We want a toy for indoor cats: a ball that rolls about by itself like prey, wearing a furry animal cover with two ears and a pom-pom tail. Owners are out all day, and the cat gets bored with anything that lies still. It should have one button, chirp, show its play mode by coloured light, wake when it's batted and back off when it's stuck. If it gets flipped on its back it should carry on. We're a pet brand and will have it made under contract, 200,000 a year.

Ready to play it can be up to 140 mm long, 90 mm wide and 50 mm tall, and 75 g. It needs at least 0.6 m/s on a hard floor, enough pull for short carpet, and an hour and a half of running per charge. Charging is by USB Type-C in under three hours, and it has to take leads with a grip of 12.35 x 6.5 mm with rounded corners. Cats and toddlers will pull it: nothing may come off at 50 N on the tail or outward on either side. It will also fall off tables, and live among loose hair. The owner should be able to take the cover off without tools, but the cat shouldn't. It mustn't get hot if it's pinned under a paw.

The contract maker is a general toy and small-appliance firm. They have sewing rooms, sheet metal, plastics and rubber moulding, cloth cutting and heat forming, printing, die casting, circuit board assembly and packing, and they buy in motors, batteries, fasteners and trimmings from the usual suppliers.

# The design

## What the floor and the cat ask

I plan for 65 g, a weight of 0.64 N. The height limit of 50 mm allows a 45 mm ball.

- **Carpet.** I assume a drag of 0.2 of the weight: 0.2 × 0.64 N × 22.5 mm = 2.9 mN m. I ask for 4 mN m.
- **Grip.** At a friction of 0.8 the ball slips at 0.8 × 0.64 × 22.5 = 11.5 mN m, so more torque is useless. Bare hard plastic at 0.3 slips at 4.3 mN m, which leaves nothing over. The ball needs a rubber tread.
- **Tail pulled straight back.** Each pole takes 25 N.
- **Tail pulled across.** This is the worst case: 50 N × 43 mm / 36 mm between the bearings = 60 N at each pole, with 50 N along the axle.

## Rolling under a cover that doesn't turn

The motor needs something to push against, and the cover must stay still while the ball turns.

| Choice | Option | Result |
|---|---|---|
| Reaction | Hanging weight inside the ball | 15 g of motor and cell, 10 mm off the axis, give 1.5 mN m. Too weak |
| | Two-wheeled cart under fur | A second 10 g gearmotor takes 65 g to the 75 g limit |
| | **Ball driven against a yoke whose tail or nose meets the floor** | 4 mN m needs only 0.07 N at 60 mm. Chosen |
| Motor | Outside a pole | 16.3 mm to the pole face plus 29 mm of motor and shaft fills the 45 mm half-width before any cover |
| | **Inside, turning with the ball** | No wire crosses the joint. Chosen |
| Shells | Split through the axle | The seam cuts both bearings |
| | **Split at the equator** | Each bearing lies whole in one moulding. Chosen |

Steering is given up: the toy turns by skidding and collisions, which suits prey. The ball stands out of the cover above and below, so it also rolls on its back.

## Filling a 45 mm ball

The skin is 1.5 mm and the shell 1.2 mm, which leaves a room of 19.8 mm radius. The gearmotor lies on the axle, with the cell on one side and the board on the other for balance. The cell's outer corners lie about 19.3 mm from the centre; a 42 mm ball has room for 18.3 mm.

The gearmotor is an N20, 30:1, with 500 rpm free and 13 mN m at stall behind the cell and bridge. At 4 mN m it turns at 500 × (1 − 4/13) = 346 rpm, or 0.82 m/s. With the cell down to 3.3 V that falls to 0.69 m/s.

The cell holds 0.2 Ah × 3.7 V = 0.74 Wh. At 0.45 W on average it lasts 1.6 h. Stall with the speaker on draws 0.6 A, the cell's steady rating.

## Two poles that survive a tug

**Driven pole.** An acetal hub slips on the D-shaft and runs in the drive shell's neck, 6.4 mm in 6.6 mm. At 60 N the bearing sees 60 / (6.4 × 3.1) = 3 MPa. The hub's flange is trapped in the shell and takes outward pulls; the yoke meets the neck after 0.2 mm and takes pushes. The shaft has 0.4 mm of end room, so no thrust reaches it. The yoke's screw has about 1.8 mm of full thread in the hub: 50 / (π × 1.7 × 1.8) = 5 MPa.

**Idle pole.** An acetal bush turns on a 3.8 mm journal of the idle shell, under a washer-head screw. At 60 N its root bends at about 19 MPa, and a pull along the axle adds up to 5, against about 40 for ABS. The yoke's rim is heat-staked over the bush's head, so the arm can't slide along it.

**Yoke.** It stands 2.5 mm clear of the tread. A straight pull puts 25 N × 12 mm = 300 N mm on the arch beside the tail socket. Counted as a plain strip of 11 × 2.2 mm (8.9 mm³), it sees 34 MPa. A gusset on each side of the socket stiffens it there. A pull across also puts 25 N along the axle on each pole, if they share it, and bends the arch most near the poles: 60 × 7 + 25 × 9 = 645 N mm, 9 mm from the axle. With its raised spine alone the section there would have about 11.3 mm³, which makes 57 MPa against polycarbonate's yield of about 60. That is a thin margin, and an arm that snaps leaves a toddler with sharp edges and loose small parts. The bending is still 60 × 4 + 25 × 15 = 615 N mm at 15 mm from the axle, so the arch needs about 645 / 34 = 19 mm³ all the way from the poles to the gussets. A back 9 mm wide makes it 3.6 mm thick there, which gives about 20 mm³ and 645 / 20 = 32 MPa, and stays 0.5 mm clear of the cover's bow. Before release the yoke must hold 50 N across the tail.

## A cover that people can remove

A clear bow is sewn into the fur and closes the yoke to a ring. Its forks grip the arms' tips, and a catch at each end drops into a pole. A fluted 15 mm plug screws into the tail socket and traps the cover there; an O-ring keeps it from working loose. The socket has 0.8 turn of thread, so two straight cores can form it. At 50 N the plug's engaged thread sees about 2.2 MPa, and its neck in the O-ring groove 50 N / 15 mm² = 3.3 MPa.

## Button, port, light and sound

The skin grips the shells by 0.8 mm across. Three keys hold it in one position, so button and port stay in line. The switch needs 1.6 N, more than the toy's weight, so rolling over the button doesn't press it.

A flap of the skin closes the charging port. The recess is 12.6 mm long and 6.7 mm wide where its corners begin. A clear guide takes the lamps' light to the idle pole, and the speaker sits behind holes there.

## Pieces and processes

At 200,000 a year every plastic piece earns a mould, and cloth earns forming pads and dies.

| Piece | Material | Process | What that asks of the shape |
|---|---|---|---|
| Skin with flap | Silicone | Compression moulding | Stretches off its core |
| Drive and idle shells | ABS | Injection moulding | Parted at the rim; the port's sides lean 3° |
| Carrier | ABS | Injection moulding | Draft from the middle |
| Drive hub, idle stub | Acetal | Injection moulding | Flats that keep the gates clear |
| Yoke | Clear PC | Injection moulding, heat staking | Side cores at poles and tail |
| Stiffener, light guide | Clear PC | Injection moulding | Draft both ways on the bow; polished prism |
| Tail plug | PC | Injection moulding | Thread split along its axis |
| Plunger | TPU | Injection moulding | Parted along its axis, for the barb |
| Fur panels, ear plies | Fabric | Heat forming, trimming | Halves that meet at a flat seam |
| Ear centres, foam pads | Fabric; foam | Die cutting | Flat outlines |
| Board | FR4 | Etching, reflow | Flat, 0.8 mm |

Gearmotor, protected cell with thermistor, speaker, sockets, switches, screws, O-ring, cord and pom-pom are bought.

## Three leads and the order of assembly

Cell, motor and speaker each have a plug that fits only its own socket, and a bight for drawing it out.

1. Glue speaker and light guide into the idle shell.
2. Load the carrier with motor, cell and board, and plug in motor and cell.
3. Screw this core into the idle shell and plug in the speaker.
4. Add the hub, close the drive shell with two screws, and fit plunger and skin.
5. Screw the yoke to the hub; press in the idle stub, stake it and drive the pivot screw.
6. Hang the sewn cover on the socket, push the bow home and screw in the tail.

For service, with the cover off and the hub and pivot screws out, the idle arm is sprung about 2.5 mm outward to free the yoke. The four shell screws then lie open in the pole faces, and the skin peels off so that the shells can part.

## Check against the brief

| Target | Verdict |
|---|---|
| 140 × 90 × 50 mm | Met: about 126 × 80 × 45 mm, and 138 mm long with the tail pulled straight |
| 75 g | Met: 65 g estimated |
| 0.6 m/s | Met: 0.69 m/s at 3.3 V |
| Short carpet | To be tested; 4 mN m against 2.9 assumed |
| 1.5 h of running | 1.6 h at 0.45 W; carpet takes more. To be tested |
| Charge under 3 h | 2 h at 0.1 A plus the taper. To be tested |
| USB-C grip | Not shown: 0.1 mm a side at the tightest place, and the board can shift as much in its slots. Moulding and soldering tolerances must be added up, and the recess widened to suit |
| 50 N on the tail | Straight back: met in the yoke, 34 MPa against a yield of about 60. Across: about 32 MPa in the thickened arch; to be tested. The pom-pom's tie and the cord's melted stopper are to be tested too |
| 50 N outward at either side | On the yoke's arms: met, with 5 MPa in the hub's thread and 4 MPa in the journal's, where acetal bears about 35 in shear and ABS about 23. On the fur and ears, which hang on seams and catches: to be tested |
| Falls | To be tested |
| Runs on its back | Met: the ball stands about 5 mm beyond the fur. It might balance on its side; to be tested. If it does, the fur band needs rounder sides |
| Hair | To be tested. The pivots have no seals, only close gaps, because a seal would cost torque. Should hair wind in, both necks need a guard or a felt ring, and the torque a new sum |
| Cover off by hand, not by the cat | Both to be tested. The plug unscrews by its flutes, and the two catches lift with a fingernail |
| Button and chirp | Button: met. Chirp: to be tested, since arm and fur stand in front of the speaker's holes |
| Mode light | To be tested. The fur hides the pole, so the light shows only as a glow between cover and ball. If that doesn't tell the modes apart, the guide must end beyond the fur, at a window in the skin |
| Wakes, backs off, stays cool | A vibration switch wakes it. Over 0.25 A for 0.3 s it reverses, and after three tries it rests 10 s: about 0.14 W. To be tested |
| 200,000 a year | The processes suit it: the board is etched and reflowed, and all other own pieces are moulded, formed or cut with tools. The output isn't shown: cavities, cycle times and sewing hours have to be worked out. The maker only assembles boards, so the bare one must be ordered outside |

design.py (build123d, millimetres) builds the pieces and their assembly, and ends with product, the parts list, where each made piece names the folder of its shop programs. Its other words: bodies: what moves as one, the first standing still; joins: how the copies of a body hold; joints: a tree, each at 0 in the pose drawn; after: joints that move first; holds_by: the pair that keeps a setting, or hand, or load; flexible: thin and springy; stops: copies that meet at the end of a range; rolls: how it runs on the floor; cables: drawn only; order: each copy with the way it comes from, and how far; show: about six seconds of the product at work; set: formed after fitting; along: threaded on before the wire is fixed; in_place: wound, tied or threaded where it sits; limbs: a latch, tab or flap that bends as part of its piece; yearly: how many are made in a year; spec: the ratings, loads, sizes and flows of such a product; lead: screwed in along its way; drives: what moves each axis. Part 1 of 2:

FILE: design.py
"""Self-rolling cat ball: a motor-driven ball in a clear yoke, under a fur cover with ears and a pom-pom tail."""

import collections
import functools
import math
import random

from build123d import *


# Ball frame: Z runs along the axle to the driven pole, X toward the button, Y toward the charging port.
BALL_R = 22.5
BALL_TURN = 31
DRAFT = 1
DEEP_DRAFT = 0.6
SHUT_OFF = 3  # lean of a window's edge, where a mould's halves shut on each other
LEAD_IN = 0.3
PRESS, PLAY = 0.06, 0.2  # interference of the press fits and clearance of the moulded slip fits, on the diameter

# Skin
SKIN_T, SKIN_GRIP = 1.5, 0.8  # its room is so much smaller across than the shells
KEY_TURNS, KEY_W, KEY_H, KEY_Z = (135, 225, 315), 1.4, 0.5, 13  # keys on the shells, under crests of the tread, which fit the skin in one position only
OPENING_R, LIP_R, LIP_Z, LIP_EDGE_R = 12, 15, 17.8, 0.5
RIBS, RIB_DEPTH, RIB_END_Z = 40, 0.6, 14
TREAD_LATITUDE, TREAD_STEP = 56, 7
BUTTON_Z, BUTTON_RING_D, BUTTON_RELIEF, BUTTON_LINE = 10, 6, 0.25, 0.5
BUTTON_PROUD = 0.7  # the plunger stands so far out of the shell, under a membrane of the skin
FLAP_HINGE_X, FLAP_SLIT, FLAP_CORNER, FLAP_OPENS, SLIT_END_D = 10, 0.8, 1, 120, 1.4
FLAP_GRIP, FLAP_RIM, NAIL_NOTCH_D = 0.3, 0.4, 4
BEAD, BEAD_W, BEAD_H = 0.6, 8, 1.3  # on the flap's bung, which it holds shut
GATE_ROOM, GATE_ROOM_R, GATE_ROOM_L = 0.7, 1.5, 5  # a pocket under a crest of the tread, which clears the vestiges of both shells' gates

# Shells
WALL = 1.2
SHELL_R = BALL_R - SKIN_T
ROOM_R = SHELL_R - WALL
POLE_Z = LIP_Z - SKIN_T
ROOM_Z = POLE_Z - WALL
CORNER_R, ROOT_R = WALL / 2, WALL / 4  # inside the pole's edge (one wall more outside), and at the roots of bosses
TONGUE_R, TONGUE_T, TONGUE_H, TONGUE_ROOT, LAP_PLAY = 19.9, 0.9, 1.5, 6.5, 0.1  # lap joint at the equator
SCREW_X, SCREW_Y = 2.2, 9.3
SCREW_D, SCREW_L, SCREW_HEAD_D, SCREW_HEAD_H = 1.7, 6, 3.2, 1.4
SCREW_HOLE_D, SCREW_WELL_D, SCREW_SEAT_Z = 1.9, 3.6, 14.8
BOSS_D, BOSS_Z = 5.6, 12.5
COLLAR_D, COLLAR_H, BLEND_R = 11.5, 0.9, 0.5
NECK_D, PIVOT_Z, THRUST_Z = 9, 19.3, 15.9  # both pivots end at PIVOT_Z; the hub's flange bears at THRUST_Z
JOURNAL_D, PIVOT_SCREW_L, WASHER_D, WASHER_T = 3.8, 4, 5, 0.5  # the idle pivot, a boss of the shell with a washer-head screw
PLATE_PLAY, PLATE_WALL = 0.05, 1.2  # seat of the gearbox's front plate
FRAME_Y, FRAME_T, FRAME_FOOT_Z, POCKET_X, POCKET_Z = 5.5, 1.3, 2, 13.7, 10.8  # ribs round cell and board, with a tenth of the cell's thickness for swelling
SLOT_W, SLOT_CHEEK, SLOT_PLAY = 1, 1.1, 0.25
STOP_T, STOP_L, STOP_Z, STOP_PLAY = 1.5, 6, 9.3, 0.15  # takes the USB plug's push off the board
GUIDE_X, GUIDE_W, GUIDE_Z, GUIDE_T, GUIDE_CHEEK = 12, 7.2, 7.6, 1.1, 1  # plunger guide, tied to the dome by two cheeks
SOUND_HOLES, SOUND_HOLE_D, SOUND_HOLE_R = 6, 1.2, 4.7

# N20 gearmotor: 12 x 10 face, 4 mm bush, two M1.6 holes 9 apart, 3 x 5 D-shaft
MOTOR_W, MOTOR_H, MOTOR_L, GEARBOX_L, GEAR_PLATE_T = 12, 10, 24, 9, 0.8
BUSH_D, BUSH_L, MOTOR_HOLE_D, MOTOR_HOLE_PITCH = 4, 0.7, 1.6, 9
SHAFT_D, SHAFT_FLAT, SHAFT_L, FLAT_FROM = 3, 2.5, 5, 1
TERMINAL_Y, TERMINAL_L = 4.3, 1.2
MOTOR_Z = 13.6

# Carrier
CRUSH, CRUSH_RIB_R, CRUSH_RIB_Y, CRUSH_RIB_L = 0.04, 0.6, 2, 3  # ledge and ribs press so far into the gearmotor
LEDGE_Z = MOTOR_Z - GEARBOX_L + CRUSH
SLEEVE_X, SLEEVE_Y, SLEEVE_Z = 6.4, 7.5, 10.5
POST_D, POST_WEB, PILOT_D, PILOT_DEPTH, RELIEF_D, RELIEF_DEPTH = 3.6, 3, 1.35, 6.5, 1.8, 6

# Cell, speaker and light guide
CELL_T, CELL_W, CELL_L, GUARD_T, GUARD_L = 6.2, 20.5, 20.5, 4.5, 2  # a 602020 pouch at its largest, and the protection board at its end
PAD_T, PAD_W, PAD_L, PAD_Z, PAD_CORNER = 0.5, 6, 12, 5, 1
PAD_X = SLEEVE_X - 0.05
SPEAKER_D, SPEAKER_RIM_H, SPEAKER_H, MAGNET_D, SPEAKER_LEDGE = 13, 1.5, 2.4, 8, 0.4
LIGHT_X, LIGHT_D, LIGHT_FLAT, PRISM_W, PRISM_LAND, LAMP_Z = 9.8, 2.8, 1.1, 4.2, 0.5, -10.7
SEAT_Z = 13.6

# Board, whose x is the ball's Y and whose y the ball's Z
BOARD_T, BOARD_X = 0.8, PAD_X + PAD_T
BOARD_BACK, BOARD_SHOULDER, BOARD_FRONT, BOARD_HALF, BOARD_NOSE_HALF, BOARD_CORNER = -11, 12, 17, 12.5, 6, 1
USB_W, USB_H, USB_L, USB_MOUTH_W, USB_MOUTH_H = 8.94, 3.16, 6.8, 8.34, 2.56  # USB Type-C receptacle
PORT_X, PORT_Y, PORT_WALL = BOARD_X - USB_H / 2, 18.2, 1
PORT_CUT, PORT_RECESS, PORT_CORNER = (3.6, 9.4), (7.2, 12.6), 1.5  # the recess, 6.7 wide at its corners, takes a Type-C plug's 12.35 x 6.5 grip
SWITCH_BODY, SWITCH_H, SWITCH_CAP_D, SWITCH_TRAVEL = (3, 2.5, 1.2), 1.6, 1.5, 0.25
# Side-entry plugs. Cell and motor differ in their pins and the speaker in its series, so each lead fits one socket only
Series = collections.namedtuple("Series", "pitch length height ends mouth nose_l nose_h grip_l wire_d")
SH = Series(pitch=1, length=4.25, height=2.9, ends=3, mouth=-10.3, nose_l=3, nose_h=1.8, grip_l=2, wire_d=0.6)  # JST SH, with 30 AWG wire
SUR = Series(pitch=0.8, length=2.7, height=1.75, ends=3, mouth=-10.1, nose_l=1.8, nose_h=1.1, grip_l=1.2, wire_d=0.4)  # JST SUR, with 32 AWG wire
SPEAKER_SOCKET, CELL_SOCKET, MOTOR_SOCKET = 6.5, 0, -6.5  # the speaker's stands clear above the idle shell's rim
PLUNGER_D, STEM_D, STEM_BARB, STEM_BARB_L, OVERTRAVEL = 3, 2, 0.25, 1.3, 0.6
WIRE_LANE, SPEAKER_LANE = -14.5, -16

# Yoke frame: origin at the ball's centre, X toward the tail, Y along the axle.
YOKE_PITCH = 3  # it rests tail down, on the pom-pom
YOKE_W = 58
YOKE_IN_R, YOKE_EDGE_R, YOKE_FLANK_R, YOKE_SPINE_R, SPINE_HALF = 25, 26.5, 27.3, 28, 3
PADDLE_R, PADDLE_X, PADDLE_TAPER, CROWN_HALF = 9.5, -3, 14, 5.5
DOME_D, IDLE_BOSS_D, IDLE_NECK_D, IDLE_NECK_Y = 16, 13, 10.6, 22.6
SQUARE, SQUARE_CORNER, SQUARE_SOCKET, SQUARE_Y = 5, 0.6, 8.5, PIVOT_Z + PLAY
HUB_END, HUB_SCREW_Y, SQUARE_PLAY = SQUARE_Y + 3, 25.1, 0.1  # the two faces of the square socket's floor
SOCKET_END, SOCKET_BASE_D, SOCKET_END_D, SOCKET_COLLAR_X = 41, 12, 10.6, 30.5
GUSSET_X, GUSSET_SPAN, CROWN_SINK = 28.3, 27, 0.6
BACK_R, BACK_HALF, BACK_FROM, BACK_TO = 28.6, 4.5, 4, 25  # the arch's thick back, from beside the bow's catches to the gussets
# Coarse moulded tail thread, right-handed
THREAD_D, THREAD_CORE_D, THREAD_PITCH, THREAD_CREST, THREAD_PLAY = 8, 6.4, 2.5, 0.6, 0.15
THREAD_TURNS, THREAD_START, NUT_TURNS = 3, -11.2, 0.8
RING_BORE, RING_CORD, RING_SEAT_D, RING_GROOVE, RING_FLANGE = 5.3, 1.8, 5.5, 2.4, 1  # ISO 3601 O-ring, squeezed 20%, which keeps the plug from working loose
HUB_D, HUB_CORNER, HUB_FLANGE_D, HUB_FLANGE_T = 6.4, 0.8, 8.6, 1
HUB_GATE_X = -3.7  # a flat on the flange, on which the gate's vestige turns clear of the shell
SHAFT_PLAY, SHAFT_END_PLAY = PLAY, 0.4
SHAFT_LEAD_IN = 0.7  # the mouth of the hub's bore also clears the shoulder where the shaft's flat ends
STUB_D, STUB_HEAD_D, STUB_HEAD_H, STUB_END = 8, 10.4, 1.5, 28.5
STAKE_D, STAKE_T, STAKE_STOCK = 9, 0.6, 0.4  # a step in the stub's head, and how much higher the yoke's boss is moulded to fill it
STUB_SEAT_L, STUB_NOSE_D, STUB_BORE_D, END_PLAY = 3, 6.4, 5.6, 0.3
STUB_GATE_X = -4.7  # a flat on the head, which keeps the gate's vestige off the yoke

# Cover
BOW_R, BOW_T, BOW_HALF, BOW_SPAN = 29.1, 1.3, 5, 200
FORK_L, FORK_PLAY, HEEL_L = 4, 0.15, 2.5
CATCH_Y, CATCH_PLAY, CATCH_RAMP, RAMP_X = 27.2, 0.25, 30, -1
STITCH_NOTCHES, STITCH_STEP, NOTCH = 5, 26, 1.5
FUR_T, FUR_LIP_R, FUR_SAG = 1.2, 2.2, 0.4
SLEEVE_D, EAR_SLOT = 11.6, (12, 6, 2.5)  # openings in the seam, for the tail socket and the ears' tabs
# Sections of the fur band from the tail to the nose, 45 degrees apart: radius of lining, lip and outside, and height.
FUR_ROWS = [(29, 25, 41, 13), (29.5, 25.5, 39.5, 14), (30.4, 26.7, 37, 12.3), (30.4, 25.7, 37.7, 11.5), (30.4, 25.5, 37.5, 11)]
FUR_STEP, FUR_POINTS, SLEEVE_SECTOR = 2, 32, 18
TUFTS, TUFT_L, TUFT_W, TUFT_H = 310, 8, 2, 3
EAR_L, EAR_W, EAR_ROOT_W, EAR_H, EAR_T = 23.5, 21, 6.6, 5.6, 1.5
EAR_DISH, EAR_FLOOR, EAR_DISH_DEPTH, EAR_DISH_X = (16, 10.5), (13, 5.5), 1.2, 11.5
CREASE_R, CREASE_DEPTH = 1, 0.7
TAB_L, TAB_W, TAB_H = 5, 5.2, 3.6
EAR_AT, EAR_SPLAY, EAR_DROOP = (-39.5, 3.4, -1.8), 58, 27
GOLD_L, GOLD_W, GOLD_T, GOLD_TIP_R, GOLD_SIDE_R = 16, 5.4, 1.5, 0.8, 12  # rhombus before its corners are rounded

# Tail
PLUG_NOSE_X, PLUG_HEAD_D, PLUG_HEAD_H, PLUG_FLUTES = 28, 15, 1.8, 12  # the head traps the cover on the socket
STALK_D, STALK_KNEE_X, STALK_BEND_R = 3, 47.5, 6
STOPPER_D, STOPPER_H, KNOT_D = 5.6, 2, 7
POM_D, POM_AT = 24, (58.5, -19.5)

FROM_BASE = (Align.CENTER, Align.CENTER, Align.MIN)
FROM_TOP = (Align.CENTER, Align.CENTER, Align.MAX)
PORT_PLANE = Plane((PORT_X, PORT_Y, 0), x_dir=(1, 0, 0), z_dir=(0, 1, 0))
BUTTON_PLANE = Plane((0, 0, BUTTON_Z), x_dir=(0, 1, 0), z_dir=(1, 0, 0))
TAIL_PLANE = Plane.YZ.offset(SOCKET_END)
NUT_START = THREAD_START + 1.5 * THREAD_PITCH - THREAD_PLAY / 2  # drawn up against the plug's flank
SWITCH_TOP = BOARD_X + BOARD_T + SWITCH_H
PORT_EDGE_X, FLAP_HALF = PORT_X - PORT_RECESS[0] / 2, PORT_RECESS[1] / 2 + FLAP_RIM
PLUNGER_SHOULDER = GUIDE_X + WALL + SWITCH_TRAVEL + OVERTRAVEL - SWITCH_TOP
POM_CENTRE = Vector(*POM_AT, POM_D / 2 - BALL_R).rotate(Axis.Y, -YOKE_PITCH)
STALK_WAY = (POM_CENTRE - Vector(STALK_KNEE_X, 0, 0)).normalized()


def leg(hypotenuse, other):
    return math.sqrt(hypotenuse**2 - other**2)


def lean(height, draft=DRAFT):
    return height * math.tan(math.radians(draft))


def screw_places(side):
    """The two screws of the driven (1) or the idle (-1) pole."""
    return [(SCREW_X, side * SCREW_Y), (-SCREW_X, -side * SCREW_Y)]


def level(z, side, x=0, y=0):
    """A plane square to the axle at z on that side, which looks toward the equator."""
    return Plane((x, y, side * z), x_dir=(1, 0, 0), z_dir=(0, 0, -side))


def dome(radius, top, side, corner=0):
    """Half a ball with its pole cut flat, and that edge rounded."""
    with BuildPart() as half:
        with BuildSketch(Plane.XZ) as section:
            Circle(radius)
            with Locations((radius / 2, side * top / 2)):
                Rectangle(radius, top, mode=Mode.INTERSECT)
            if corner:
                fillet(section.vertices().sort_by_distance((leg(radius, top), side * top, 0))[0], corner)
        revolve(axis=Axis.Z)
    return half.part


def port_recess(grow=0):
    """The outline of the charging port's recess, so much larger all round. Its sides lean from the seam to each end."""
    wide, long = (size / 2 + grow for size in PORT_RECESS)
    end = wide - lean(long, SHUT_OFF)
    with BuildSketch() as recess:
        Polygon((wide, 0), (end, long), (-end, long), (-wide, 0), (-end, -long), (end, -long))
        fillet(recess.vertices().filter_by(lambda v: abs(v.Y) > long / 2), PORT_CORNER + grow)
    return recess.sketch


# Ball

def tread_section(latitude):
    """The skin's outline at that latitude: rounded ribs, deepest at the equator, which fade out toward the poles."""
    z = BALL_R * math.sin(math.radians(latitude))
    crest, depth = leg(BALL_R, z), RIB_DEPTH * math.cos(math.pi / 2 * min(abs(z) / RIB_END_Z, 1)) ** 2
    turns = [180 + 180 * k / RIBS for k in range(2 * RIBS)]
    points = [Vector(crest - depth * (k % 2), 0, z).rotate(Axis.Z, turn) for k, turn in enumerate(turns)]
    ways = [Vector(0, math.pi * crest / RIBS, 0).rotate(Axis.Z, turn) for turn in turns]
    return Face(Wire(Edge.make_spline(points, ways, periodic=True, parameters=list(range(2 * RIBS + 1)), scale=False)))


@functools.cache
def tread():
    with BuildPart() as ball:
        loft([tread_section(latitude) for latitude in range(-TREAD_LATITUDE, TREAD_LATITUDE + 1, TREAD_STEP)])
    return ball.part


def flap_slit():
    """Frees the port's flap from the tread on three sides. It ends in round holes, which don't tear, and has a notch for a fingernail."""
    edge, start = PORT_EDGE_X - FLAP_RIM, PORT_Y - 4
    with BuildPart() as slit:
        with BuildSketch(Plane.XZ.offset(-start)):
            with Locations((edge - FLAP_SLIT, 0)):
                RectangleRounded(BALL_R, 2 * (FLAP_HALF + FLAP_SLIT), FLAP_CORNER + FLAP_SLIT, align=(Align.MIN, Align.CENTER))
            with Locations((edge, 0)):
                Circle(NAIL_NOTCH_D / 2)
                RectangleRounded(BALL_R, 2 * FLAP_HALF, FLAP_CORNER, align=(Align.MIN, Align.CENTER), mode=Mode.SUBTRACT)
            with Locations((FLAP_HINGE_X + SLIT_END_D / 2, 0)):
                Rectangle(BALL_R, BALL_R, align=(Align.MIN, Align.CENTER), mode=Mode.SUBTRACT)
                with GridLocations(0, 2 * FLAP_HALF + FLAP_SLIT, 1, 2):
                    Circle(SLIT_END_D / 2)
        extrude(amount=start - BALL_R - 1)
    return slit.part


def flap_bung():
    """Under the flap: it is squeezed in the port's recess, and its bead hooks under the shells."""
    foot = PORT_Y + 0.1
    with BuildPart() as bung:
        with BuildSketch(PORT_PLANE.offset(foot - PORT_Y)):
            add(port_recess(FLAP_GRIP / 2))
        extrude(amount=BALL_R - PORT_Y)
        with BuildSketch():
            Polygon((PORT_X, foot), (PORT_X, PORT_Y + BEAD_H), (PORT_EDGE_X - BEAD, PORT_Y + BEAD_H), (PORT_EDGE_X - BEAD, foot + BEAD), (PORT_EDGE_X, foot))
        extrude(amount=BEAD_W / 2 - PLAY, both=True)
        Sphere(SHELL_R, mode=Mode.INTERSECT)
    return bung.part


def skin_keys(side):
    """The keys on that side of the equator, or their grooves in the skin."""
    with BuildPart() as keys:
        with BuildSketch(*[Plane.XY.rotated((0, 0, turn)) for turn in KEY_TURNS]):
            with Locations((KEY_Z, 0)):
                Rectangle(BALL_R, KEY_W, align=(Align.MIN, Align.CENTER))
        extrude(amount=side * KEY_Z, taper=DEEP_DRAFT)
        Sphere(SHELL_R + KEY_H, mode=Mode.INTERSECT)
        Sphere(SHELL_R - WALL / 2, mode=Mode.SUBTRACT)
    return keys.part


def button_plane(radius):
    """Square to the ball's radius through the button."""
    return Plane((0, 0, 0), x_dir=(0, 1, 0), z_dir=(leg(BALL_R, BUTTON_Z), 0, BUTTON_Z)).offset(radius)


def button_pocket(across, radius):
    with BuildPart() as pocket:
        with BuildSketch(button_plane(ROOM_R)):
            Circle(across / 2)
        extrude(amount=BALL_R - ROOM_R)
        Sphere(radius, rotation=(0, 0, 180), mode=Mode.INTERSECT)
    return pocket.part


def gate_pocket(grow=0):
    """In the skin, over the shells' gates, which lie at the seam opposite the button."""
    with BuildPart() as pocket:
        with BuildSketch(Plane.XY.offset(-GATE_ROOM_L / 2 - grow)):
            with Locations((GATE_ROOM_R - SHELL_R - GATE_ROOM, 0)):
                Circle(GATE_ROOM_R + grow)
        extrude(amount=GATE_ROOM_L + 2 * grow)
        fillet(pocket.edges().filter_by(GeomType.CIRCLE), GATE_ROOM)
    return pocket.part


def make_skin():
    room_r = SHELL_R - SKIN_GRIP / 2
    shoulder_z, corner_r = leg(BALL_R, LIP_R), leg(room_r, POLE_Z)

    with BuildPart() as symbol:
        with BuildSketch(button_plane(BALL_R - 0.7)):
            Circle(BUTTON_RING_D / 2)
            Circle(BUTTON_RING_D / 2 - BUTTON_LINE, mode=Mode.SUBTRACT)
            Circle(BUTTON_RING_D / 4)
            Circle(BUTTON_RING_D / 4 - BUTTON_LINE, mode=Mode.SUBTRACT)
            with Locations((0, -BUTTON_RING_D / 6)):
                Rectangle(3 * BUTTON_LINE, 2, mode=Mode.SUBTRACT)
                Rectangle(BUTTON_LINE, 1.8)
        extrude(amount=2)
        Sphere(BALL_R + BUTTON_RELIEF, rotation=(0, 0, 180), mode=Mode.INTERSECT)

    with BuildPart() as skin:
        add(tread())
        # The room for the shells, which the skin grips, and a conical lip at each pole
        with BuildSketch(Plane.XZ) as room:
            with BuildLine():
                ThreePointArc((corner_r, -POLE_Z), (room_r, 0), (corner_r, POLE_Z))
                for side in (1, -1):
                    Polyline((corner_r, side * POLE_Z), (OPENING_R, side * POLE_Z), (OPENING_R, side * LIP_Z),
                             (2 * LIP_R - OPENING_R, side * (2 * shoulder_z - LIP_Z)), (2 * LIP_R - OPENING_R, side * BALL_R), (0, side * BALL_R))
                Line((0, BALL_R), (0, -BALL_R))
            make_face()
            fillet(room.vertices().filter_by(lambda v: abs(abs(v.Y) - LIP_Z) < 0.01), LIP_EDGE_R)
        revolve(axis=Axis.Z, mode=Mode.SUBTRACT)
        add(symbol)
        add(button_pocket(BUTTON_RING_D, SHELL_R + BUTTON_PROUD), mode=Mode.SUBTRACT)
        add([skin_keys(1), skin_keys(-1), gate_pocket()], mode=Mode.SUBTRACT)
        # The port's flap hangs on 18 mm2 of the tread, which bear over 100 N
        add(flap_slit(), mode=Mode.SUBTRACT)
        add(flap_bung())
    return skin.part


def shell_blank(side):
    """What both shells have: the dome with its keys, two screw bosses, half of the charging port, two ribs with the cell's pocket and the board's slots, and its stop."""
    root_z, slot_x, groove_x = ROOM_Z + WALL / 2, BOARD_X + BOARD_T / 2, PORT_EDGE_X - BEAD - 0.1
    port_from = groove_x - PORT_WALL
    with BuildPart() as frames:
        with BuildSketch(level(root_z, side)):
            with Locations((0, FRAME_Y), (0, -FRAME_Y)):
                Rectangle(2 * SHELL_R, FRAME_T)
        extrude(amount=root_z - FRAME_FOOT_Z, taper=DEEP_DRAFT)
        with BuildSketch(Plane.XZ):
            pocket = [(POCKET_X, POCKET_Z), (POCKET_X + lean(POCKET_Z), FRAME_FOOT_Z + 1), (POCKET_X + 2, FRAME_FOOT_Z - 1)]
            slot = [(SLOT_W / 2, BOARD_HALF + SLOT_PLAY), (SLOT_W / 2, POCKET_Z + LEAD_IN), (SLOT_W / 2 + 2 * LEAD_IN, POCKET_Z - LEAD_IN)]
            for centre, flank in ((0, pocket), (slot_x, slot)):
                Polygon(*[(centre + x, side * z) for x, z in flank], *[(centre - x, side * z) for x, z in reversed(flank)])
            cheek = slot_x - SLOT_W / 2 - SLOT_CHEEK
            Polygon((cheek, side * FRAME_FOOT_Z), (cheek - lean(POLE_Z), side * POLE_Z), (lean(POLE_Z) - SLEEVE_X, side * POLE_Z), (-SLEEVE_X, side * FRAME_FOOT_Z))
        extrude(amount=FRAME_Y + FRAME_T, both=True, mode=Mode.SUBTRACT)
        with BuildSketch(level(root_z, side, slot_x, BOARD_BACK - STOP_PLAY - STOP_L / 2)):
            Rectangle(STOP_T, STOP_L)
        extrude(amount=root_z - STOP_Z, taper=DEEP_DRAFT)
        add(dome(SHELL_R - WALL / 2, POLE_Z, side), mode=Mode.INTERSECT)
    with BuildPart() as port_wall:
        with BuildSketch():
            with Locations((port_from, PORT_Y - PORT_WALL)):
                Rectangle(SHELL_R, SHELL_R, align=Align.MIN)
        extrude(amount=side * BOARD_HALF, taper=-DEEP_DRAFT)
        add(dome(SHELL_R - WALL / 2, POLE_Z, side), mode=Mode.INTERSECT)

    with BuildPart() as shell:
        add(dome(SHELL_R, POLE_Z, side, CORNER_R + WALL))
        add(dome(ROOM_R, ROOM_Z, side, CORNER_R), mode=Mode.SUBTRACT)
        # The screw bosses and the pad of the gearbox's seat, with rounded roots
        with BuildSketch(Plane.XY.offset(side * ROOM_Z)):
            with Locations(*screw_places(side)):
                Circle(BOSS_D / 2)
            if side > 0:
                RectangleRounded(MOTOR_H + 2 * PLATE_WALL, MOTOR_W + 2 * PLATE_WALL, PLATE_WALL + 0.5)
                for amount in (CORNER_R, -CORNER_R):  # blends the bosses into the pad
                    offset(amount=amount)
        extrude(amount=side * (BOSS_Z - ROOM_Z), taper=DRAFT)
        ceiling = shell.faces().filter_by(Plane.XY).sort_by(lambda face: abs(face.center().Z - side * ROOM_Z))[0]
        fillet([edge for root in ceiling.inner_wires() for edge in root.edges()], ROOT_R)
        if side > 0:
            # Tongue of the lap joint, which stops short of the port
            bore = TONGUE_R - TONGUE_T
            with BuildSketch(Plane.XZ):
                Polygon((bore, -TONGUE_H), (TONGUE_R - LEAD_IN, -TONGUE_H), (TONGUE_R, LEAD_IN - TONGUE_H), (TONGUE_R, 0), (SHELL_R - WALL / 2, 0),
                        (ROOM_R, TONGUE_ROOT), (bore - lean(TONGUE_H + TONGUE_ROOT), TONGUE_ROOT))
            revolve(axis=Axis.Z)
            with Locations((port_from - PLAY, PORT_Y - 3, 0)):
                Box(SHELL_R, SHELL_R, 2 * TONGUE_H, align=(Align.MIN, Align.MIN, Align.MAX), mode=Mode.SUBTRACT)
        else:
            Cylinder(TONGUE_R + LAP_PLAY, TONGUE_H + LAP_PLAY, align=FROM_TOP, mode=Mode.SUBTRACT)
        add([frames.part, port_wall.part, skin_keys(side)])
        with BuildSketch(PORT_PLANE):
            add(port_recess())
        extrude(amount=4, mode=Mode.SUBTRACT)
        with BuildSketch(PORT_PLANE):
            RectangleRounded(*PORT_CUT, PORT_CORNER)
        extrude(amount=-2 * PORT_WALL, mode=Mode.SUBTRACT)
        with Locations((groove_x, PORT_Y, 0)):
            Box(PORT_X - groove_x, BEAD_H, BEAD_W, align=(Align.MIN, Align.MIN, Align.CENTER), mode=Mode.SUBTRACT)  # for the flap's bead
        # Each boss sinks a screw head on the outside and pilots a carrier post on the inside.
        for x, y in screw_places(side):
            with Locations(level(POLE_Z, side, x, y).reverse()):
                CounterBoreHole(SCREW_HOLE_D / 2, SCREW_WELL_D / 2, POLE_Z - SCREW_SEAT_Z, POLE_Z - BOSS_Z)
            with Locations(level(BOSS_Z, side, x, y)):
                CounterSinkHole(POST_D / 2 + 0.1, POST_D / 2 + LEAD_IN, MOTOR_Z - BOSS_Z, 90)
    return shell.part


def make_drive_shell():
    # The plunger's guide, whose cheeks take the push of its barb and shoulder into the dome
    with BuildPart() as guide:
        with BuildSketch(Plane.XY.offset(GUIDE_Z)):
            with Locations((GUIDE_X + (WALL - GUIDE_T) / 2, 0)):
                Rectangle(SHELL_R, GUIDE_W, align=(Align.MIN, Align.CENTER))
            with Locations((GUIDE_X + (WALL + GUIDE_T) / 2, 0)):
                RectangleRounded(SHELL_R, GUIDE_W - 2 * GUIDE_CHEEK, CORNER_R, align=(Align.MIN, Align.CENTER), mode=Mode.SUBTRACT)
        extrude(amount=ROOM_Z + 0.2 - GUIDE_Z, taper=-DEEP_DRAFT)
        add(dome(SHELL_R - WALL / 2, POLE_Z, 1), mode=Mode.INTERSECT)

    with BuildPart() as shell:
        add(shell_blank(1))
        # Raised ring and neck round the hub
        with BuildSketch(Plane.XZ) as boss:
            top = POLE_Z + COLLAR_H
            Polygon((0, POLE_Z), (COLLAR_D / 2 + COLLAR_H / 2, POLE_Z), (COLLAR_D / 2, top), (NECK_D / 2 + 0.05, top), (NECK_D / 2, PIVOT_Z), (0, PIVOT_Z))
            fillet(boss.vertices().filter_by(lambda v: abs(v.Y - top) < 0.01), BLEND_R)
        revolve(axis=Axis.Z)
        # Seat for the gearbox's front plate, in line with the bearing
        for z, deep, taper in ((MOTOR_Z, MOTOR_Z - BOSS_Z, 0), (BOSS_Z + LEAD_IN, LEAD_IN, -45)):
            with BuildSketch(level(z, 1)):
                RectangleRounded(MOTOR_H + PLATE_PLAY, MOTOR_W + PLATE_PLAY, 0.5)
            extrude(amount=deep, taper=taper, mode=Mode.SUBTRACT)
        # The hub's bearing, and the room and thrust face of its flange
        with BuildSketch(Plane.XZ):
            bore, room = (HUB_D + PLAY) / 2, HUB_FLANGE_D / 2 + LEAD_IN
            Polygon((0, MOTOR_Z), (room + lean(THRUST_Z - MOTOR_Z), MOTOR_Z), (room, THRUST_Z), (bore + LEAD_IN, THRUST_Z),
                    (bore + lean(PIVOT_Z - THRUST_Z, DEEP_DRAFT), THRUST_Z + LEAD_IN), (bore, PIVOT_Z), (0, PIVOT_Z))
        revolve(axis=Axis.Z, mode=Mode.SUBTRACT)
        # Guide and hole for the button's plunger
        add(guide)
        with Locations(BUTTON_PLANE.offset(GUIDE_X + 2 * WALL)):
            CounterBoreHole((STEM_D + PLAY) / 2, (PLUNGER_D + PLAY) / 2, 0.5, 6)
    return shell.part


def light_rod(play):
    """The light guide's section or its hole, with a flat that turns the prism toward the lamps."""
    with BuildSketch() as rod:
        Circle((LIGHT_D - play) / 2)
        with Locations((LIGHT_FLAT - play / 2, 0)):
            Rectangle(LIGHT_D, LIGHT_D, align=(Align.MIN, Align.CENTER), mode=Mode.SUBTRACT)
    return rod.sketch


def make_idle_shell():
    seat_r = (SPEAKER_D + PLAY) / 2
    with BuildPart() as shell:
        add(shell_blank(-1))
        # Journal, speaker seat, sound holes and the light guide's boss
        with BuildSketch(Plane.XZ):
            journal = JOURNAL_D / 2
            Polygon((0, -POLE_Z), (0, -PIVOT_Z), (journal - LEAD_IN, -PIVOT_Z), (journal, LEAD_IN - PIVOT_Z), (journal, -POLE_Z - LEAD_IN), (journal + LEAD_IN, -POLE_Z))
        revolve(axis=Axis.Z)
        with BuildSketch(level(ROOM_Z, -1)):
            Circle(seat_r + 1)
            with Locations((LIGHT_X - 0.5, 0)):
                SlotCenterToCenter(1, LIGHT_D + 2)
        extrude(amount=ROOM_Z - SEAT_Z)
        with Locations(level(SEAT_Z, -1)):
            CounterBoreHole(seat_r - 0.9, seat_r, ROOM_Z - SPEAKER_LEDGE - SEAT_Z, ROOM_Z - SEAT_Z)
            with PolarLocations(SOUND_HOLE_R, SOUND_HOLES):
                Hole(SOUND_HOLE_D / 2, POLE_Z - SEAT_Z + 0.1)
        extrude(level(SEAT_Z, -1, LIGHT_X) * light_rod(0), amount=SEAT_Z - POLE_Z, mode=Mode.SUBTRACT)
        with Locations(level(PIVOT_Z, -1).reverse()):
            CounterSinkHole(PILOT_D / 2, PILOT_D / 2 + 0.2, PIVOT_Z - ROOM_Z, 90)
    return shell.part


CRUSH_RIBS = [(side * (MOTOR_H / 2 + CRUSH_RIB_R - CRUSH), y) for side in (1, -1) for y in (CRUSH_RIB_Y, -CRUSH_RIB_Y)]
CRUSH_RIBS += [(0, side * (MOTOR_W / 2 + CRUSH_RIB_R - CRUSH)) for side in (1, -1)]


def make_carrier():
    with BuildPart() as carrier:
        for side in (1, -1):
            with BuildSketch():
                RectangleRounded(2 * SLEEVE_X, 2 * SLEEVE_Y, WALL)
            extrude(amount=side * SLEEVE_Z, taper=DEEP_DRAFT)
            for x, y in screw_places(side):
                with BuildSketch():
                    with Locations((x, math.copysign(SLEEVE_Y, y))):
                        Rectangle(POST_WEB, 2 * (SCREW_Y - SLEEVE_Y))
                extrude(amount=side * (SLEEVE_Z - 0.5), taper=DEEP_DRAFT)
                with Locations(level(0, side, x, y).reverse()):
                    Cone(POST_D / 2 + lean(MOTOR_Z, DEEP_DRAFT), POST_D / 2, MOTOR_Z, align=FROM_BASE)
                with Locations(level(MOTOR_Z, side, x, y).reverse()):
                    CounterSinkHole(PILOT_D / 2, PILOT_D / 2 + LEAD_IN, PILOT_DEPTH, 90)
                with Locations(level(0, side, x, y).reverse()):
                    Cone(RELIEF_D / 2, RELIEF_D / 2 - lean(RELIEF_DEPTH), RELIEF_DEPTH, align=FROM_BASE, mode=Mode.SUBTRACT)
        # The shell's screws clamp the gearbox between a ledge under its corners and its seat in the drive shell.
        with BuildSketch(Plane.XY.offset(LEDGE_Z)):
            Rectangle(MOTOR_H + PLAY, MOTOR_W + PLAY)
        extrude(amount=SLEEVE_Z - LEDGE_Z, taper=-DEEP_DRAFT, mode=Mode.SUBTRACT)
        with BuildSketch(Plane.XY.offset(LEDGE_Z)):
            RectangleRounded(MOTOR_H + PLAY, MOTOR_W + PLAY, 3.5)
        extrude(amount=-SLEEVE_Z - LEDGE_Z, taper=-DEEP_DRAFT, mode=Mode.SUBTRACT)
        mouth = carrier.faces().filter_by(Plane.XY).filter_by_position(Axis.Z, SLEEVE_Z - 0.01, SLEEVE_Z + 0.01)[0]
        chamfer(mouth.inner_wires()[0].edges(), LEAD_IN)
        # Six crush ribs grip the rear gear plate and the can, 8 mm behind the front plate's seat.
        with Locations(*[(x, y, LEDGE_Z) for x, y in CRUSH_RIBS]):
            Cylinder(CRUSH_RIB_R, CRUSH_RIB_L)
            with Locations((0, 0, CRUSH_RIB_L / 2)):
                Cone(CRUSH_RIB_R, CRUSH_RIB_R / 3, 1, align=FROM_BASE)
    return carrier.part


def make_plunger():
    """Of hard rubber, 90 Shore A. Its stem gives 16 N a mm, so the switch clicks after 0.4 mm and bears 10 N when the shoulder lands on the guide."""
    shoulder, barb, stem = PLUNGER_SHOULDER, GUIDE_X - PLAY - SWITCH_TOP, STEM_D / 2
    crown = leg(SHELL_R + BUTTON_PROUD - PLUNGER_D / 2, BUTTON_Z) - SWITCH_TOP
    with BuildPart() as plunger:
        with BuildSketch(Plane.XZ):
            with BuildLine():
                nose_r = PLUNGER_D / 2 - lean(crown - shoulder, DEEP_DRAFT)
                # The barb pops through the guide and keeps the plunger in its shell.
                Polyline((0, crown + nose_r), (0, 0), (stem - LEAD_IN, 0), (stem, LEAD_IN), (stem, barb - STEM_BARB_L), (stem + STEM_BARB, barb - LEAD_IN),
                         (stem + STEM_BARB, barb), (stem, barb), (stem, shoulder), (PLUNGER_D / 2, shoulder), (nose_r, crown))
                CenterArc((0, crown), nose_r, 0, 90)
            make_face()
        revolve(axis=Axis.Z)
    return plunger.part


def make_light_guide():
    """A rod under a prism, which stands over the lamps and turns their light toward the pole."""
    half, mirror_z = LIGHT_D / 2, SEAT_Z + LAMP_Z
    with BuildPart() as guide:
        extrude(light_rod(PLAY), amount=SEAT_Z - POLE_Z + LEAD_IN)
        extrude(guide.faces().sort_by(Axis.Z)[0], amount=LEAD_IN, taper=30)
        with BuildSketch():
            Rectangle(LIGHT_D, PRISM_W)
        extrude(amount=mirror_z + half - PRISM_LAND, taper=DRAFT)
        split(bisect_by=Plane((0, 0, mirror_z), z_dir=(1, 0, 1)), keep=Keep.BOTTOM)
    return guide.part


def make_foam_pad():
    with BuildPart() as pad:
        with BuildSketch():
            RectangleRounded(PAD_W, PAD_L, PAD_CORNER)
        extrude(amount=PAD_T)
    return pad.part


BOARD_OUTLINE = [(BOARD_BACK, -BOARD_HALF), (BOARD_SHOULDER, -BOARD_HALF), (BOARD_FRONT, -BOARD_NOSE_HALF),
                 (BOARD_FRONT, BOARD_NOSE_HALF), (BOARD_SHOULDER, BOARD_HALF), (BOARD_BACK, BOARD_HALF)]


def make_board():
    with BuildPart() as board:
        with BuildSketch() as outline:
            Polygon(*BOARD_OUTLINE)
            fillet(outline.vertices(), BOARD_CORNER)
        extrude(amount=BOARD_T)
    return board.part


# Bought parts inside the ball

def make_gearmotor():
    with BuildPart() as case:
        for z in (0, -GEARBOX_L / 2, GEAR_PLATE_T - GEARBOX_L):
            with BuildSketch(Plane.XY.offset(z)):
                RectangleRounded(MOTOR_H, MOTOR_W, 0.5)
            extrude(amount=-GEAR_PLATE_T)
        with Locations((3.6, -4.6), (-3.6, 4.6)):
            Cylinder(1, GEARBOX_L, align=FROM_TOP)  # pillars
        with Locations((2.4, 3.4), (-2.4, -3.4)):
            Cylinder(0.9, GEARBOX_L, align=FROM_TOP)  # pinions of the two layshafts
        with Locations((2.4, 3.4, -3.4), (-2.4, -3.4, -5.9), (2.4, 3.4, -7.2)):
            Cylinder(2.4, 0.7, align=FROM_TOP)  # their wheels
        Cylinder(BUSH_D / 2, BUSH_L, align=FROM_BASE)
        with BuildSketch(Plane.XY.offset(-GEARBOX_L)):
            Circle(MOTOR_W / 2)
            Rectangle(MOTOR_H, MOTOR_W, mode=Mode.INTERSECT)
        extrude(amount=GEARBOX_L - MOTOR_L)
        with Locations((0, 0, -MOTOR_L)):
            Cylinder(BUSH_D / 2, BUSH_L, align=FROM_TOP)
            with Locations((0, TERMINAL_Y), (0, -TERMINAL_Y)):
                Box(1.5, 0.3, TERMINAL_L, align=FROM_TOP)
        Hole(SHAFT_D / 2 + 0.02, GEAR_PLATE_T)
        with Locations((0, MOTOR_HOLE_PITCH / 2), (0, -MOTOR_HOLE_PITCH / 2)):
            Hole(MOTOR_HOLE_D / 2, GEAR_PLATE_T)
    return case.part


def make_gearmotor_shaft():
    with BuildPart() as shaft:
        with Locations((0, 0, -GEARBOX_L / 2 + 0.05)):
            Cylinder(SHAFT_D / 2, SHAFT_L + GEARBOX_L / 2 - 0.05, align=FROM_BASE)
        chamfer(shaft.edges().sort_by(Axis.Z)[-1], LEAD_IN)
        with Locations((SHAFT_FLAT - SHAFT_D / 2, 0, FLAT_FROM)):
            Box(SHAFT_D, SHAFT_D, SHAFT_L, align=(Align.MIN, Align.CENTER, Align.MIN), mode=Mode.SUBTRACT)
        with Locations((0, 0, -GEAR_PLATE_T - 0.05)):
            Cylinder(3.2, 1.6, align=FROM_TOP)  # output wheel
    return shaft.part


def make_cell():
    with BuildPart() as cell:
        with BuildSketch():
            RectangleRounded(CELL_W, CELL_L, 1)
        extrude(amount=CELL_T)
        fillet(cell.faces().sort_by(Axis.Z)[-1].edges(), 0.5)
        with BuildSketch():
            with Locations((0, -GUARD_L / 2)):
                RectangleRounded(CELL_W, CELL_L + GUARD_L, 1)
        extrude(amount=GUARD_T)
    return cell.part


def make_speaker():
    with BuildPart() as speaker:
        Cylinder(SPEAKER_D / 2, SPEAKER_RIM_H, align=FROM_BASE)
        Cylinder(MAGNET_D / 2, SPEAKER_H, align=FROM_BASE)
        Cone(SPEAKER_D / 2 - 1, 2, 0.5, align=FROM_BASE, mode=Mode.SUBTRACT)
    return speaker.part


def make_usb_socket():
    """Its mouth lies at z = 0 and looks along +Z."""
    with BuildPart() as socket:
        with BuildSketch():
            RectangleRounded(USB_H, USB_W, 1.4)
        extrude(amount=-USB_L)
        with BuildSketch():
            RectangleRounded(USB_MOUTH_H, USB_MOUTH_W, 1.2)
        extrude(amount=0.6 - USB_L, mode=Mode.SUBTRACT)
        with Locations((0, 0, -1.5)):
            Box(0.7, 6.7, USB_L - 1.5, align=FROM_TOP)
    return socket.part


def make_switch():
    with BuildPart() as switch:
        Box(*SWITCH_BODY, align=FROM_BASE)
        with Locations((0, 0, SWITCH_BODY[2])):
            Hole(SWITCH_CAP_D / 2 + 0.03, SWITCH_H - SWITCH_BODY[2] + SWITCH_TRAVEL)
    return switch.part


def make_switch_cap():
    with BuildPart() as cap:
        with Locations((0, 0, SWITCH_H)):
            Cylinder(SWITCH_CAP_D / 2, 2 * (SWITCH_H - SWITCH_BODY[2]), align=FROM_TOP)
    return cap.part


def plug_nose(series, pins, grip=0):
    """The keyed nose of a plug, which goes in along +X."""
    with BuildPart() as nose:
        with BuildSketch(Plane.YZ):
            with Locations((0, series.height / 2)):
                Rectangle(pins * series.pitch + 0.8, series.nose_h)
                with Locations((0, series.nose_h / 4)):
                    Rectangle(pins * series.pitch + 1.3 + grip, series.nose_h / 2)
        extrude(amount=series.nose_l)
    return nose.part


def make_socket(series, pins):
    with BuildPart() as socket:
        Box(series.length, (pins - 1) * series.pitch + series.ends, series.height, align=(Align.MIN, Align.CENTER, Align.MIN))
        add(plug_nose(series, pins), mode=Mode.SUBTRACT)
    return socket.part


def make_plug(series, pins):
    with BuildPart() as plug:
        with Locations((0, 0, series.height / 2)):
            Box(series.grip_l, (pins - 1) * series.pitch + series.ends, series.height - 0.4, align=(Align.MAX, Align.CENTER, Align.CENTER))
        add(plug_nose(series, pins, PRESS / 2))
    return plug.part


def make_screw(length=SCREW_L):
    with BuildPart() as screw:
        with BuildSketch(Plane.XZ):
            Polygon((0, -length), (0.15, -length), (SCREW_D / 2, 0.8 * SCREW_D - length), (SCREW_D / 2, 0), (SCREW_HEAD_D / 2, 0),
                    (SCREW_HEAD_D / 2, 0.8), (1.1, SCREW_HEAD_H), (0, SCREW_HEAD_H))
        revolve(axis=Axis.Z)
        with BuildSketch(Plane.XY.offset(SCREW_HEAD_H)):
            Rectangle(1.7, 0.4)
            Rectangle(0.4, 1.7)
        extrude(amount=-0.8, mode=Mode.SUBTRACT)
    return screw.part


def make_pivot_screw():
    with BuildPart() as screw:
        add(make_screw(PIVOT_SCREW_L))
        Cylinder(WASHER_D / 2, WASHER_T, align=FROM_BASE)
    return screw.part


# Yoke and pivots

def make_drive_hub():
    """In the ball's frame. It runs in the drive shell, which traps its flange, slips on the shaft, and is screwed into the yoke's square socket."""
    flange, shoulder, floor = THRUST_Z - PLAY, SQUARE_Y - SQUARE_PLAY, MOTOR_Z + SHAFT_L + SHAFT_END_PLAY
    start = flange - HUB_FLANGE_T
    with BuildPart() as hub:
        with BuildSketch(Plane.XZ):
            journal = HUB_D / 2
            Polygon((0, start), (HUB_FLANGE_D / 2, start), (HUB_FLANGE_D / 2, flange), (journal + LEAD_IN, flange), (journal, flange + LEAD_IN), (journal, shoulder), (0, shoulder))
        revolve(axis=Axis.Z)
        split(bisect_by=Plane.YZ.offset(HUB_GATE_X))
        with BuildSketch(Plane.XY.offset(shoulder)):
            RectangleRounded(SQUARE - SQUARE_PLAY, SQUARE - SQUARE_PLAY, HUB_CORNER)
        extrude(amount=HUB_END - shoulder)
        chamfer(hub.faces().sort_by(Axis.Z)[-1].edges(), LEAD_IN)
        with BuildSketch(Plane.XY.offset(start)):  # D-bore for the N20 shaft
            Circle((SHAFT_D + SHAFT_PLAY) / 2)
            with Locations((SHAFT_FLAT - (SHAFT_D - SHAFT_PLAY) / 2, 0)):
                Rectangle(SHAFT_D, SHAFT_D, align=(Align.MIN, Align.CENTER), mode=Mode.SUBTRACT)
        extrude(amount=floor - start, mode=Mode.SUBTRACT)
        chamfer(hub.faces().sort_by(Axis.Z)[0].inner_wires()[0].edges(), SHAFT_LEAD_IN)
        with Locations((0, 0, HUB_END)):
            CounterSinkHole(PILOT_D / 2, PILOT_D / 2 + 0.2, HUB_END - floor, 90)
    return hub.part


def make_idle_stub():
    """Along Z from the ball's centre. A bush on the idle shell's journal: its staked head holds the yoke's arm both ways, and the pivot screw's washer holds its ledge."""
    nose, ledge, head, step = POLE_Z + END_PLAY, PIVOT_Z - END_PLAY, STUB_END - STUB_HEAD_H, STUB_END - STAKE_T
    bore, shank, seat = (JOURNAL_D + PLAY) / 2, (STUB_D - PLAY) / 2, (STUB_D + PRESS) / 2
    with BuildPart() as stub:
        with BuildSketch(Plane.XZ) as section:
            Polygon((bore, ledge), (bore, nose + LEAD_IN), (bore + LEAD_IN, nose), (STUB_NOSE_D / 2, nose), (shank - lean(head - ledge, DEEP_DRAFT), ledge - 1),
                    (shank, head - STUB_SEAT_L - LEAD_IN), (seat, head - STUB_SEAT_L), (seat, head), (STUB_HEAD_D / 2, head), (STUB_HEAD_D / 2, step),
                    (STAKE_D / 2, step), (STAKE_D / 2, STUB_END), (STUB_BORE_D / 2, STUB_END), (STUB_BORE_D / 2 - lean(STUB_END - ledge, DEEP_DRAFT), ledge))
            fillet(section.vertices().sort_by_distance((STAKE_D / 2, step, 0))[0], ROOT_R)
        revolve(axis=Axis.Z)
        split(bisect_by=Plane.YZ.offset(STUB_GATE_X))
    return stub.part


def pole_plane(y):
    """Square to the axle at y in the yoke's frame, looking away from the ball."""
    return Plane((0, y, 0), x_dir=(1, 0, 0), z_dir=(0, math.copysign(1, y), 0))


def helical(corners, start, turns):
    """The section (radius, height) swept along the tail thread's helix about Z, from height start."""
    with BuildPart() as ridge:
        with BuildLine():
            Helix(THREAD_PITCH, turns * THREAD_PITCH, THREAD_D / 2, center=(0, 0, start))
        with BuildSketch(Plane.XZ):
            Polygon(*[(r, start + z) for r, z in corners])
        sweep(is_frenet=True)
    return ridge.part


def thread_section(crest_r, root_r, crest):
    """A trapezoid with flanks of 30 degrees."""
    root = crest + 2 * lean(abs(crest_r - root_r), 30)
    return [(root_r, -root / 2), (crest_r, -crest / 2), (crest_r, crest / 2), (root_r, root / 2)]

def yoke_bores(staked):
    """The tail's bore; at the driven pole the hub's square socket, and the well of its screw; at the idle one the stub's seat."""
    with BuildPart() as tail:
        with BuildSketch():
            bore, waist = THREAD_D / 2 + THREAD_PLAY, SOCKET_END + NUT_START + THREAD_PITCH / 2
            mouth = bore + lean(waist - YOKE_IN_R, DEEP_DRAFT)
            Polygon((YOKE_IN_R - 1, 0), (YOKE_IN_R - 1, mouth + CROWN_SINK), (YOKE_IN_R, mouth + CROWN_SINK), (YOKE_IN_R + CROWN_SINK, mouth),
                    (waist - THREAD_PITCH, bore), (waist + THREAD_PITCH, bore), (SOCKET_END - LEAD_IN, bore + 0.05), (SOCKET_END, bore + LEAD_IN), (SOCKET_END, 0))
        revolve(axis=Axis.X)
    with BuildPart() as square:
        for y, deep, taper in ((HUB_END, HUB_END - SQUARE_Y, 0), (SQUARE_Y + LEAD_IN, LEAD_IN, -30)):
            with BuildSketch(pole_plane(-y).reverse()):
                RectangleRounded(SQUARE, SQUARE, SQUARE_CORNER)
            extrude(amount=deep, taper=taper)
    with BuildPart() as well:
        with BuildSketch(pole_plane(-HUB_SCREW_Y)):
            RectangleRounded(SQUARE, SQUARE, SQUARE_CORNER)
        extrude(amount=YOKE_W / 2 - HUB_SCREW_Y + 1, taper=-DEEP_DRAFT)
        with Locations(pole_plane(-HUB_END)):
            Cylinder(SCREW_HOLE_D / 2, HUB_SCREW_Y - HUB_END, align=FROM_BASE)
    with BuildPart() as seat:
        with BuildSketch():
            head = STUB_END - STUB_HEAD_H
            Polygon((0, IDLE_NECK_Y - 1), (STUB_D / 2, IDLE_NECK_Y - 1), (STUB_D / 2, head - LEAD_IN),
                    (STUB_D / 2 + LEAD_IN, head), (STUB_HEAD_D / 2 + 0.1, head), (STUB_HEAD_D / 2 + 0.1, YOKE_W / 2 + 1), (0, YOKE_W / 2 + 1))
            if staked:  # the lip over the stub's head
                with Locations((STAKE_D / 2, STUB_END - STAKE_T)):
                    RectangleRounded(STUB_HEAD_D, STUB_HEAD_D, ROOT_R, align=Align.MIN, mode=Mode.SUBTRACT)
        revolve(axis=Axis.Y)
    return tail.part, square.part, well.part, seat.part


def make_yoke(staked=True):
    """The rim of its idle boss is moulded higher, and heat-staked over the stub's head against a forked anvil under the neck."""
    taper = math.radians(PADDLE_TAPER)
    tangent = (PADDLE_X + PADDLE_R * math.sin(taper), PADDLE_R * math.cos(taper))
    top = PADDLE_R + 0.5
    with BuildPart() as yoke:
        # Arch: a lens-shaped section with a raised spine, trimmed to a paddle at each pole.
        with BuildSketch(Plane.YZ):
            with BuildLine():
                Polyline((YOKE_EDGE_R, top), (YOKE_IN_R + lean(top), top), (YOKE_IN_R, 0), (YOKE_IN_R + lean(top), -top), (YOKE_EDGE_R, -top))
                for side in (1, -1):
                    SagittaArc((YOKE_EDGE_R, side * top), (YOKE_FLANK_R, side * SPINE_HALF), side * 0.2)
                    Line((YOKE_FLANK_R, side * SPINE_HALF), (YOKE_SPINE_R - 0.2, side * (SPINE_HALF - 0.5)))
                ThreePointArc((YOKE_SPINE_R - 0.2, SPINE_HALF - 0.5), (YOKE_SPINE_R, 0), (YOKE_SPINE_R - 0.2, 0.5 - SPINE_HALF))
            make_face()
        revolve(axis=Axis.Z)
        with BuildSketch(Plane.XZ):
            with BuildLine():
                ThreePointArc(tangent, (PADDLE_X - PADDLE_R, 0), (tangent[0], -tangent[1]))
                Line((YOKE_W / 2, CROWN_HALF), (YOKE_W / 2, -CROWN_HALF))
                for side in (1, -1):
                    TangentArc((tangent[0], side * tangent[1]), (YOKE_W / 2, side * CROWN_HALF), tangent=(math.cos(taper), -side * math.sin(taper)))
            make_face()
        extrude(amount=YOKE_W, both=True, mode=Mode.INTERSECT)
        # A thick back on each arm, for a pull across the tail. It lies under the bow's tongues and the fur's lining.
        with BuildSketch():
            Circle(BACK_R)
            Circle(YOKE_EDGE_R, mode=Mode.SUBTRACT)
            with Locations((BACK_FROM, 0)):
                Rectangle(BACK_TO - BACK_FROM, YOKE_W, align=(Align.MIN, Align.CENTER), mode=Mode.INTERSECT)
        extrude(amount=BACK_HALF, both=True, taper=DRAFT)
        # Tail socket, with a gusset to the spine on each side
        with BuildSketch():
            flank = [Vector(GUSSET_X, SOCKET_BASE_D / 2), *[Vector(r, 0).rotate(Axis.Z, GUSSET_SPAN) for r in (YOKE_SPINE_R - 0.3, YOKE_EDGE_R)]]
            Polygon(*flank, (YOKE_EDGE_R, 0), *[(p.X, -p.Y) for p in reversed(flank)])
        extrude(amount=SPINE_HALF - 0.7, both=True, taper=DRAFT)
        with BuildSketch():
            Polygon((YOKE_IN_R + 0.5, 0), (YOKE_IN_R + 0.5, SOCKET_BASE_D / 2), (SOCKET_COLLAR_X, SOCKET_BASE_D / 2), (SOCKET_COLLAR_X + 0.3, SOCKET_BASE_D / 2 - 0.3),
                    (SOCKET_END, SOCKET_END_D / 2), (SOCKET_END, 0))
        revolve(axis=Axis.X)
        # Driven pole: a low dome outside, a square socket inside.
        with BuildSketch():
            with BuildLine():
                Polyline((0, -YOKE_W / 2), (0, -YOKE_IN_R - 0.5), (DOME_D / 2, -YOKE_IN_R - 0.5))
                TangentArc((0, -YOKE_W / 2), (DOME_D / 2, -YOKE_IN_R - 0.5), tangent=(1, 0))
            make_face()
        revolve(axis=Axis.Y)
        with BuildSketch():
            with Locations((0, -SQUARE_Y)):
                Rectangle(SQUARE_SOCKET, YOKE_EDGE_R - SQUARE_Y - 0.3, align=(Align.CENTER, Align.MAX))
        extrude(amount=SQUARE_SOCKET / 2, both=True, taper=DEEP_DRAFT)
        # Idle pole: a round boss outside, a neck inside.
        with BuildSketch():
            with BuildLine():
                crown = YOKE_W / 2 + (0 if staked else STAKE_STOCK)
                rim = (IDLE_BOSS_D / 2, leg(crown, IDLE_BOSS_D / 2))
                Polyline((0, crown), (0, IDLE_NECK_Y), (IDLE_NECK_D / 2, IDLE_NECK_Y + 0.2), (IDLE_NECK_D / 2, YOKE_IN_R + 0.5), (rim[0], YOKE_IN_R + 0.5), rim)
                TangentArc((0, crown), rim, tangent=(1, 0))
            make_face()
        revolve(axis=Axis.Y)
        add(list(yoke_bores(staked)), mode=Mode.SUBTRACT)
        # Less than one turn of thread (35 mm2 in shear), since the mould has two straight cores and no unscrewing one
        crest = THREAD_PITCH - THREAD_CREST - 2 * lean((THREAD_D - THREAD_CORE_D) / 2 - THREAD_PLAY, 30) - THREAD_PLAY
        add(TAIL_PLANE * helical(thread_section(THREAD_CORE_D / 2 + THREAD_PLAY, THREAD_D / 2 + 2 * THREAD_PLAY, crest), NUT_START, NUT_TURNS))
    return yoke.part


# Cover

def make_stiffener():
    """A bow that closes the yoke to a ring. Each end slides on along its paddle's curve: a fork grips the paddle's tip, and a catch on the tongue beyond drops into the pole."""
    tip, leaf_r, heel_r = PADDLE_X - PADDLE_R - FORK_PLAY, YOKE_IN_R - FORK_PLAY, YOKE_SPINE_R + FORK_PLAY
    with BuildSketch() as slots:
        Circle(BOW_R + BOW_T)
        Circle(leaf_r, mode=Mode.SUBTRACT)
        with Locations((tip, 0)):
            Rectangle(2 * FORK_L, 2 * YOKE_W, align=(Align.MIN, Align.CENTER), mode=Mode.INTERSECT)
        heel = [(tip, leg(heel_r, tip)), (tip + HEEL_L, leg(BOW_R + LEAD_IN, tip + HEEL_L)), (tip, leg(BOW_R + LEAD_IN, tip))]
        Polygon(*heel, mode=Mode.SUBTRACT)
        Polygon(*[(x, -y) for x, y in reversed(heel)], mode=Mode.SUBTRACT)
    with BuildPart() as catches:
        with BuildSketch(pole_plane(-CATCH_Y)):
            RectangleRounded(SQUARE - CATCH_PLAY, SQUARE - CATCH_PLAY, SQUARE_CORNER)
        with BuildSketch(pole_plane(CATCH_Y)):
            Circle((STUB_BORE_D - CATCH_PLAY) / 2)
        extrude(amount=BOW_R + BOW_T / 2 - CATCH_Y)
        with BuildSketch():
            Polygon((RAMP_X, -CATCH_Y), *[(RAMP_X + SQUARE, side * (CATCH_Y + lean(SQUARE, CATCH_RAMP))) for side in (-1, 1)], (RAMP_X, CATCH_Y))
        extrude(amount=BOW_HALF, both=True, mode=Mode.SUBTRACT)

    with BuildPart() as bow:
        with BuildSketch(Plane.XZ.rotated((0, 0, 180 - BOW_SPAN / 2))):
            draft = lean(BOW_HALF)
            Polygon((BOW_R, 0), (BOW_R + draft, BOW_HALF), (BOW_R + BOW_T - draft, BOW_HALF), (BOW_R + BOW_T, 0), (BOW_R + BOW_T - draft, -BOW_HALF), (BOW_R + draft, -BOW_HALF))
        revolve(axis=Axis.Z, revolution_arc=BOW_SPAN)
        # Round ends, and notches for the stitches
        with BuildPart(mode=Mode.INTERSECT):
            with BuildSketch(Plane.XZ):
                with Locations((-BOW_R, 0)):
                    SlotCenterToCenter(2 * BOW_R, 2 * BOW_HALF + 0.1)
            extrude(amount=YOKE_W, both=True)
        for side in (1, -1):
            with Locations((0, 0, side * BOW_HALF)):
                with PolarLocations(BOW_R, STITCH_NOTCHES, 180 - STITCH_STEP * (STITCH_NOTCHES - 1) / 2, STITCH_STEP * STITCH_NOTCHES):
                    Cylinder(NOTCH / 2, 4 * WALL, rotation=(0, 90, 0), mode=Mode.SUBTRACT)
        # Each fork: a web against the paddle's tip, a leaf behind it and a wedge-shaped heel on its spine
        with BuildSketch():
            Circle(BOW_R + BOW_T / 2)
            Circle(leaf_r - BOW_T, mode=Mode.SUBTRACT)
            with Locations((tip - BOW_T, 0)):
                Rectangle(BOW_T + FORK_L, 2 * YOKE_W, align=(Align.MIN, Align.CENTER), mode=Mode.INTERSECT)
            add(slots.sketch, mode=Mode.SUBTRACT)
        extrude(amount=BOW_HALF, both=True, taper=DRAFT)
        # The catches are lifted 1.4 mm, which strains their tongues by 1.7%.
        add(catches)
    return bow.part
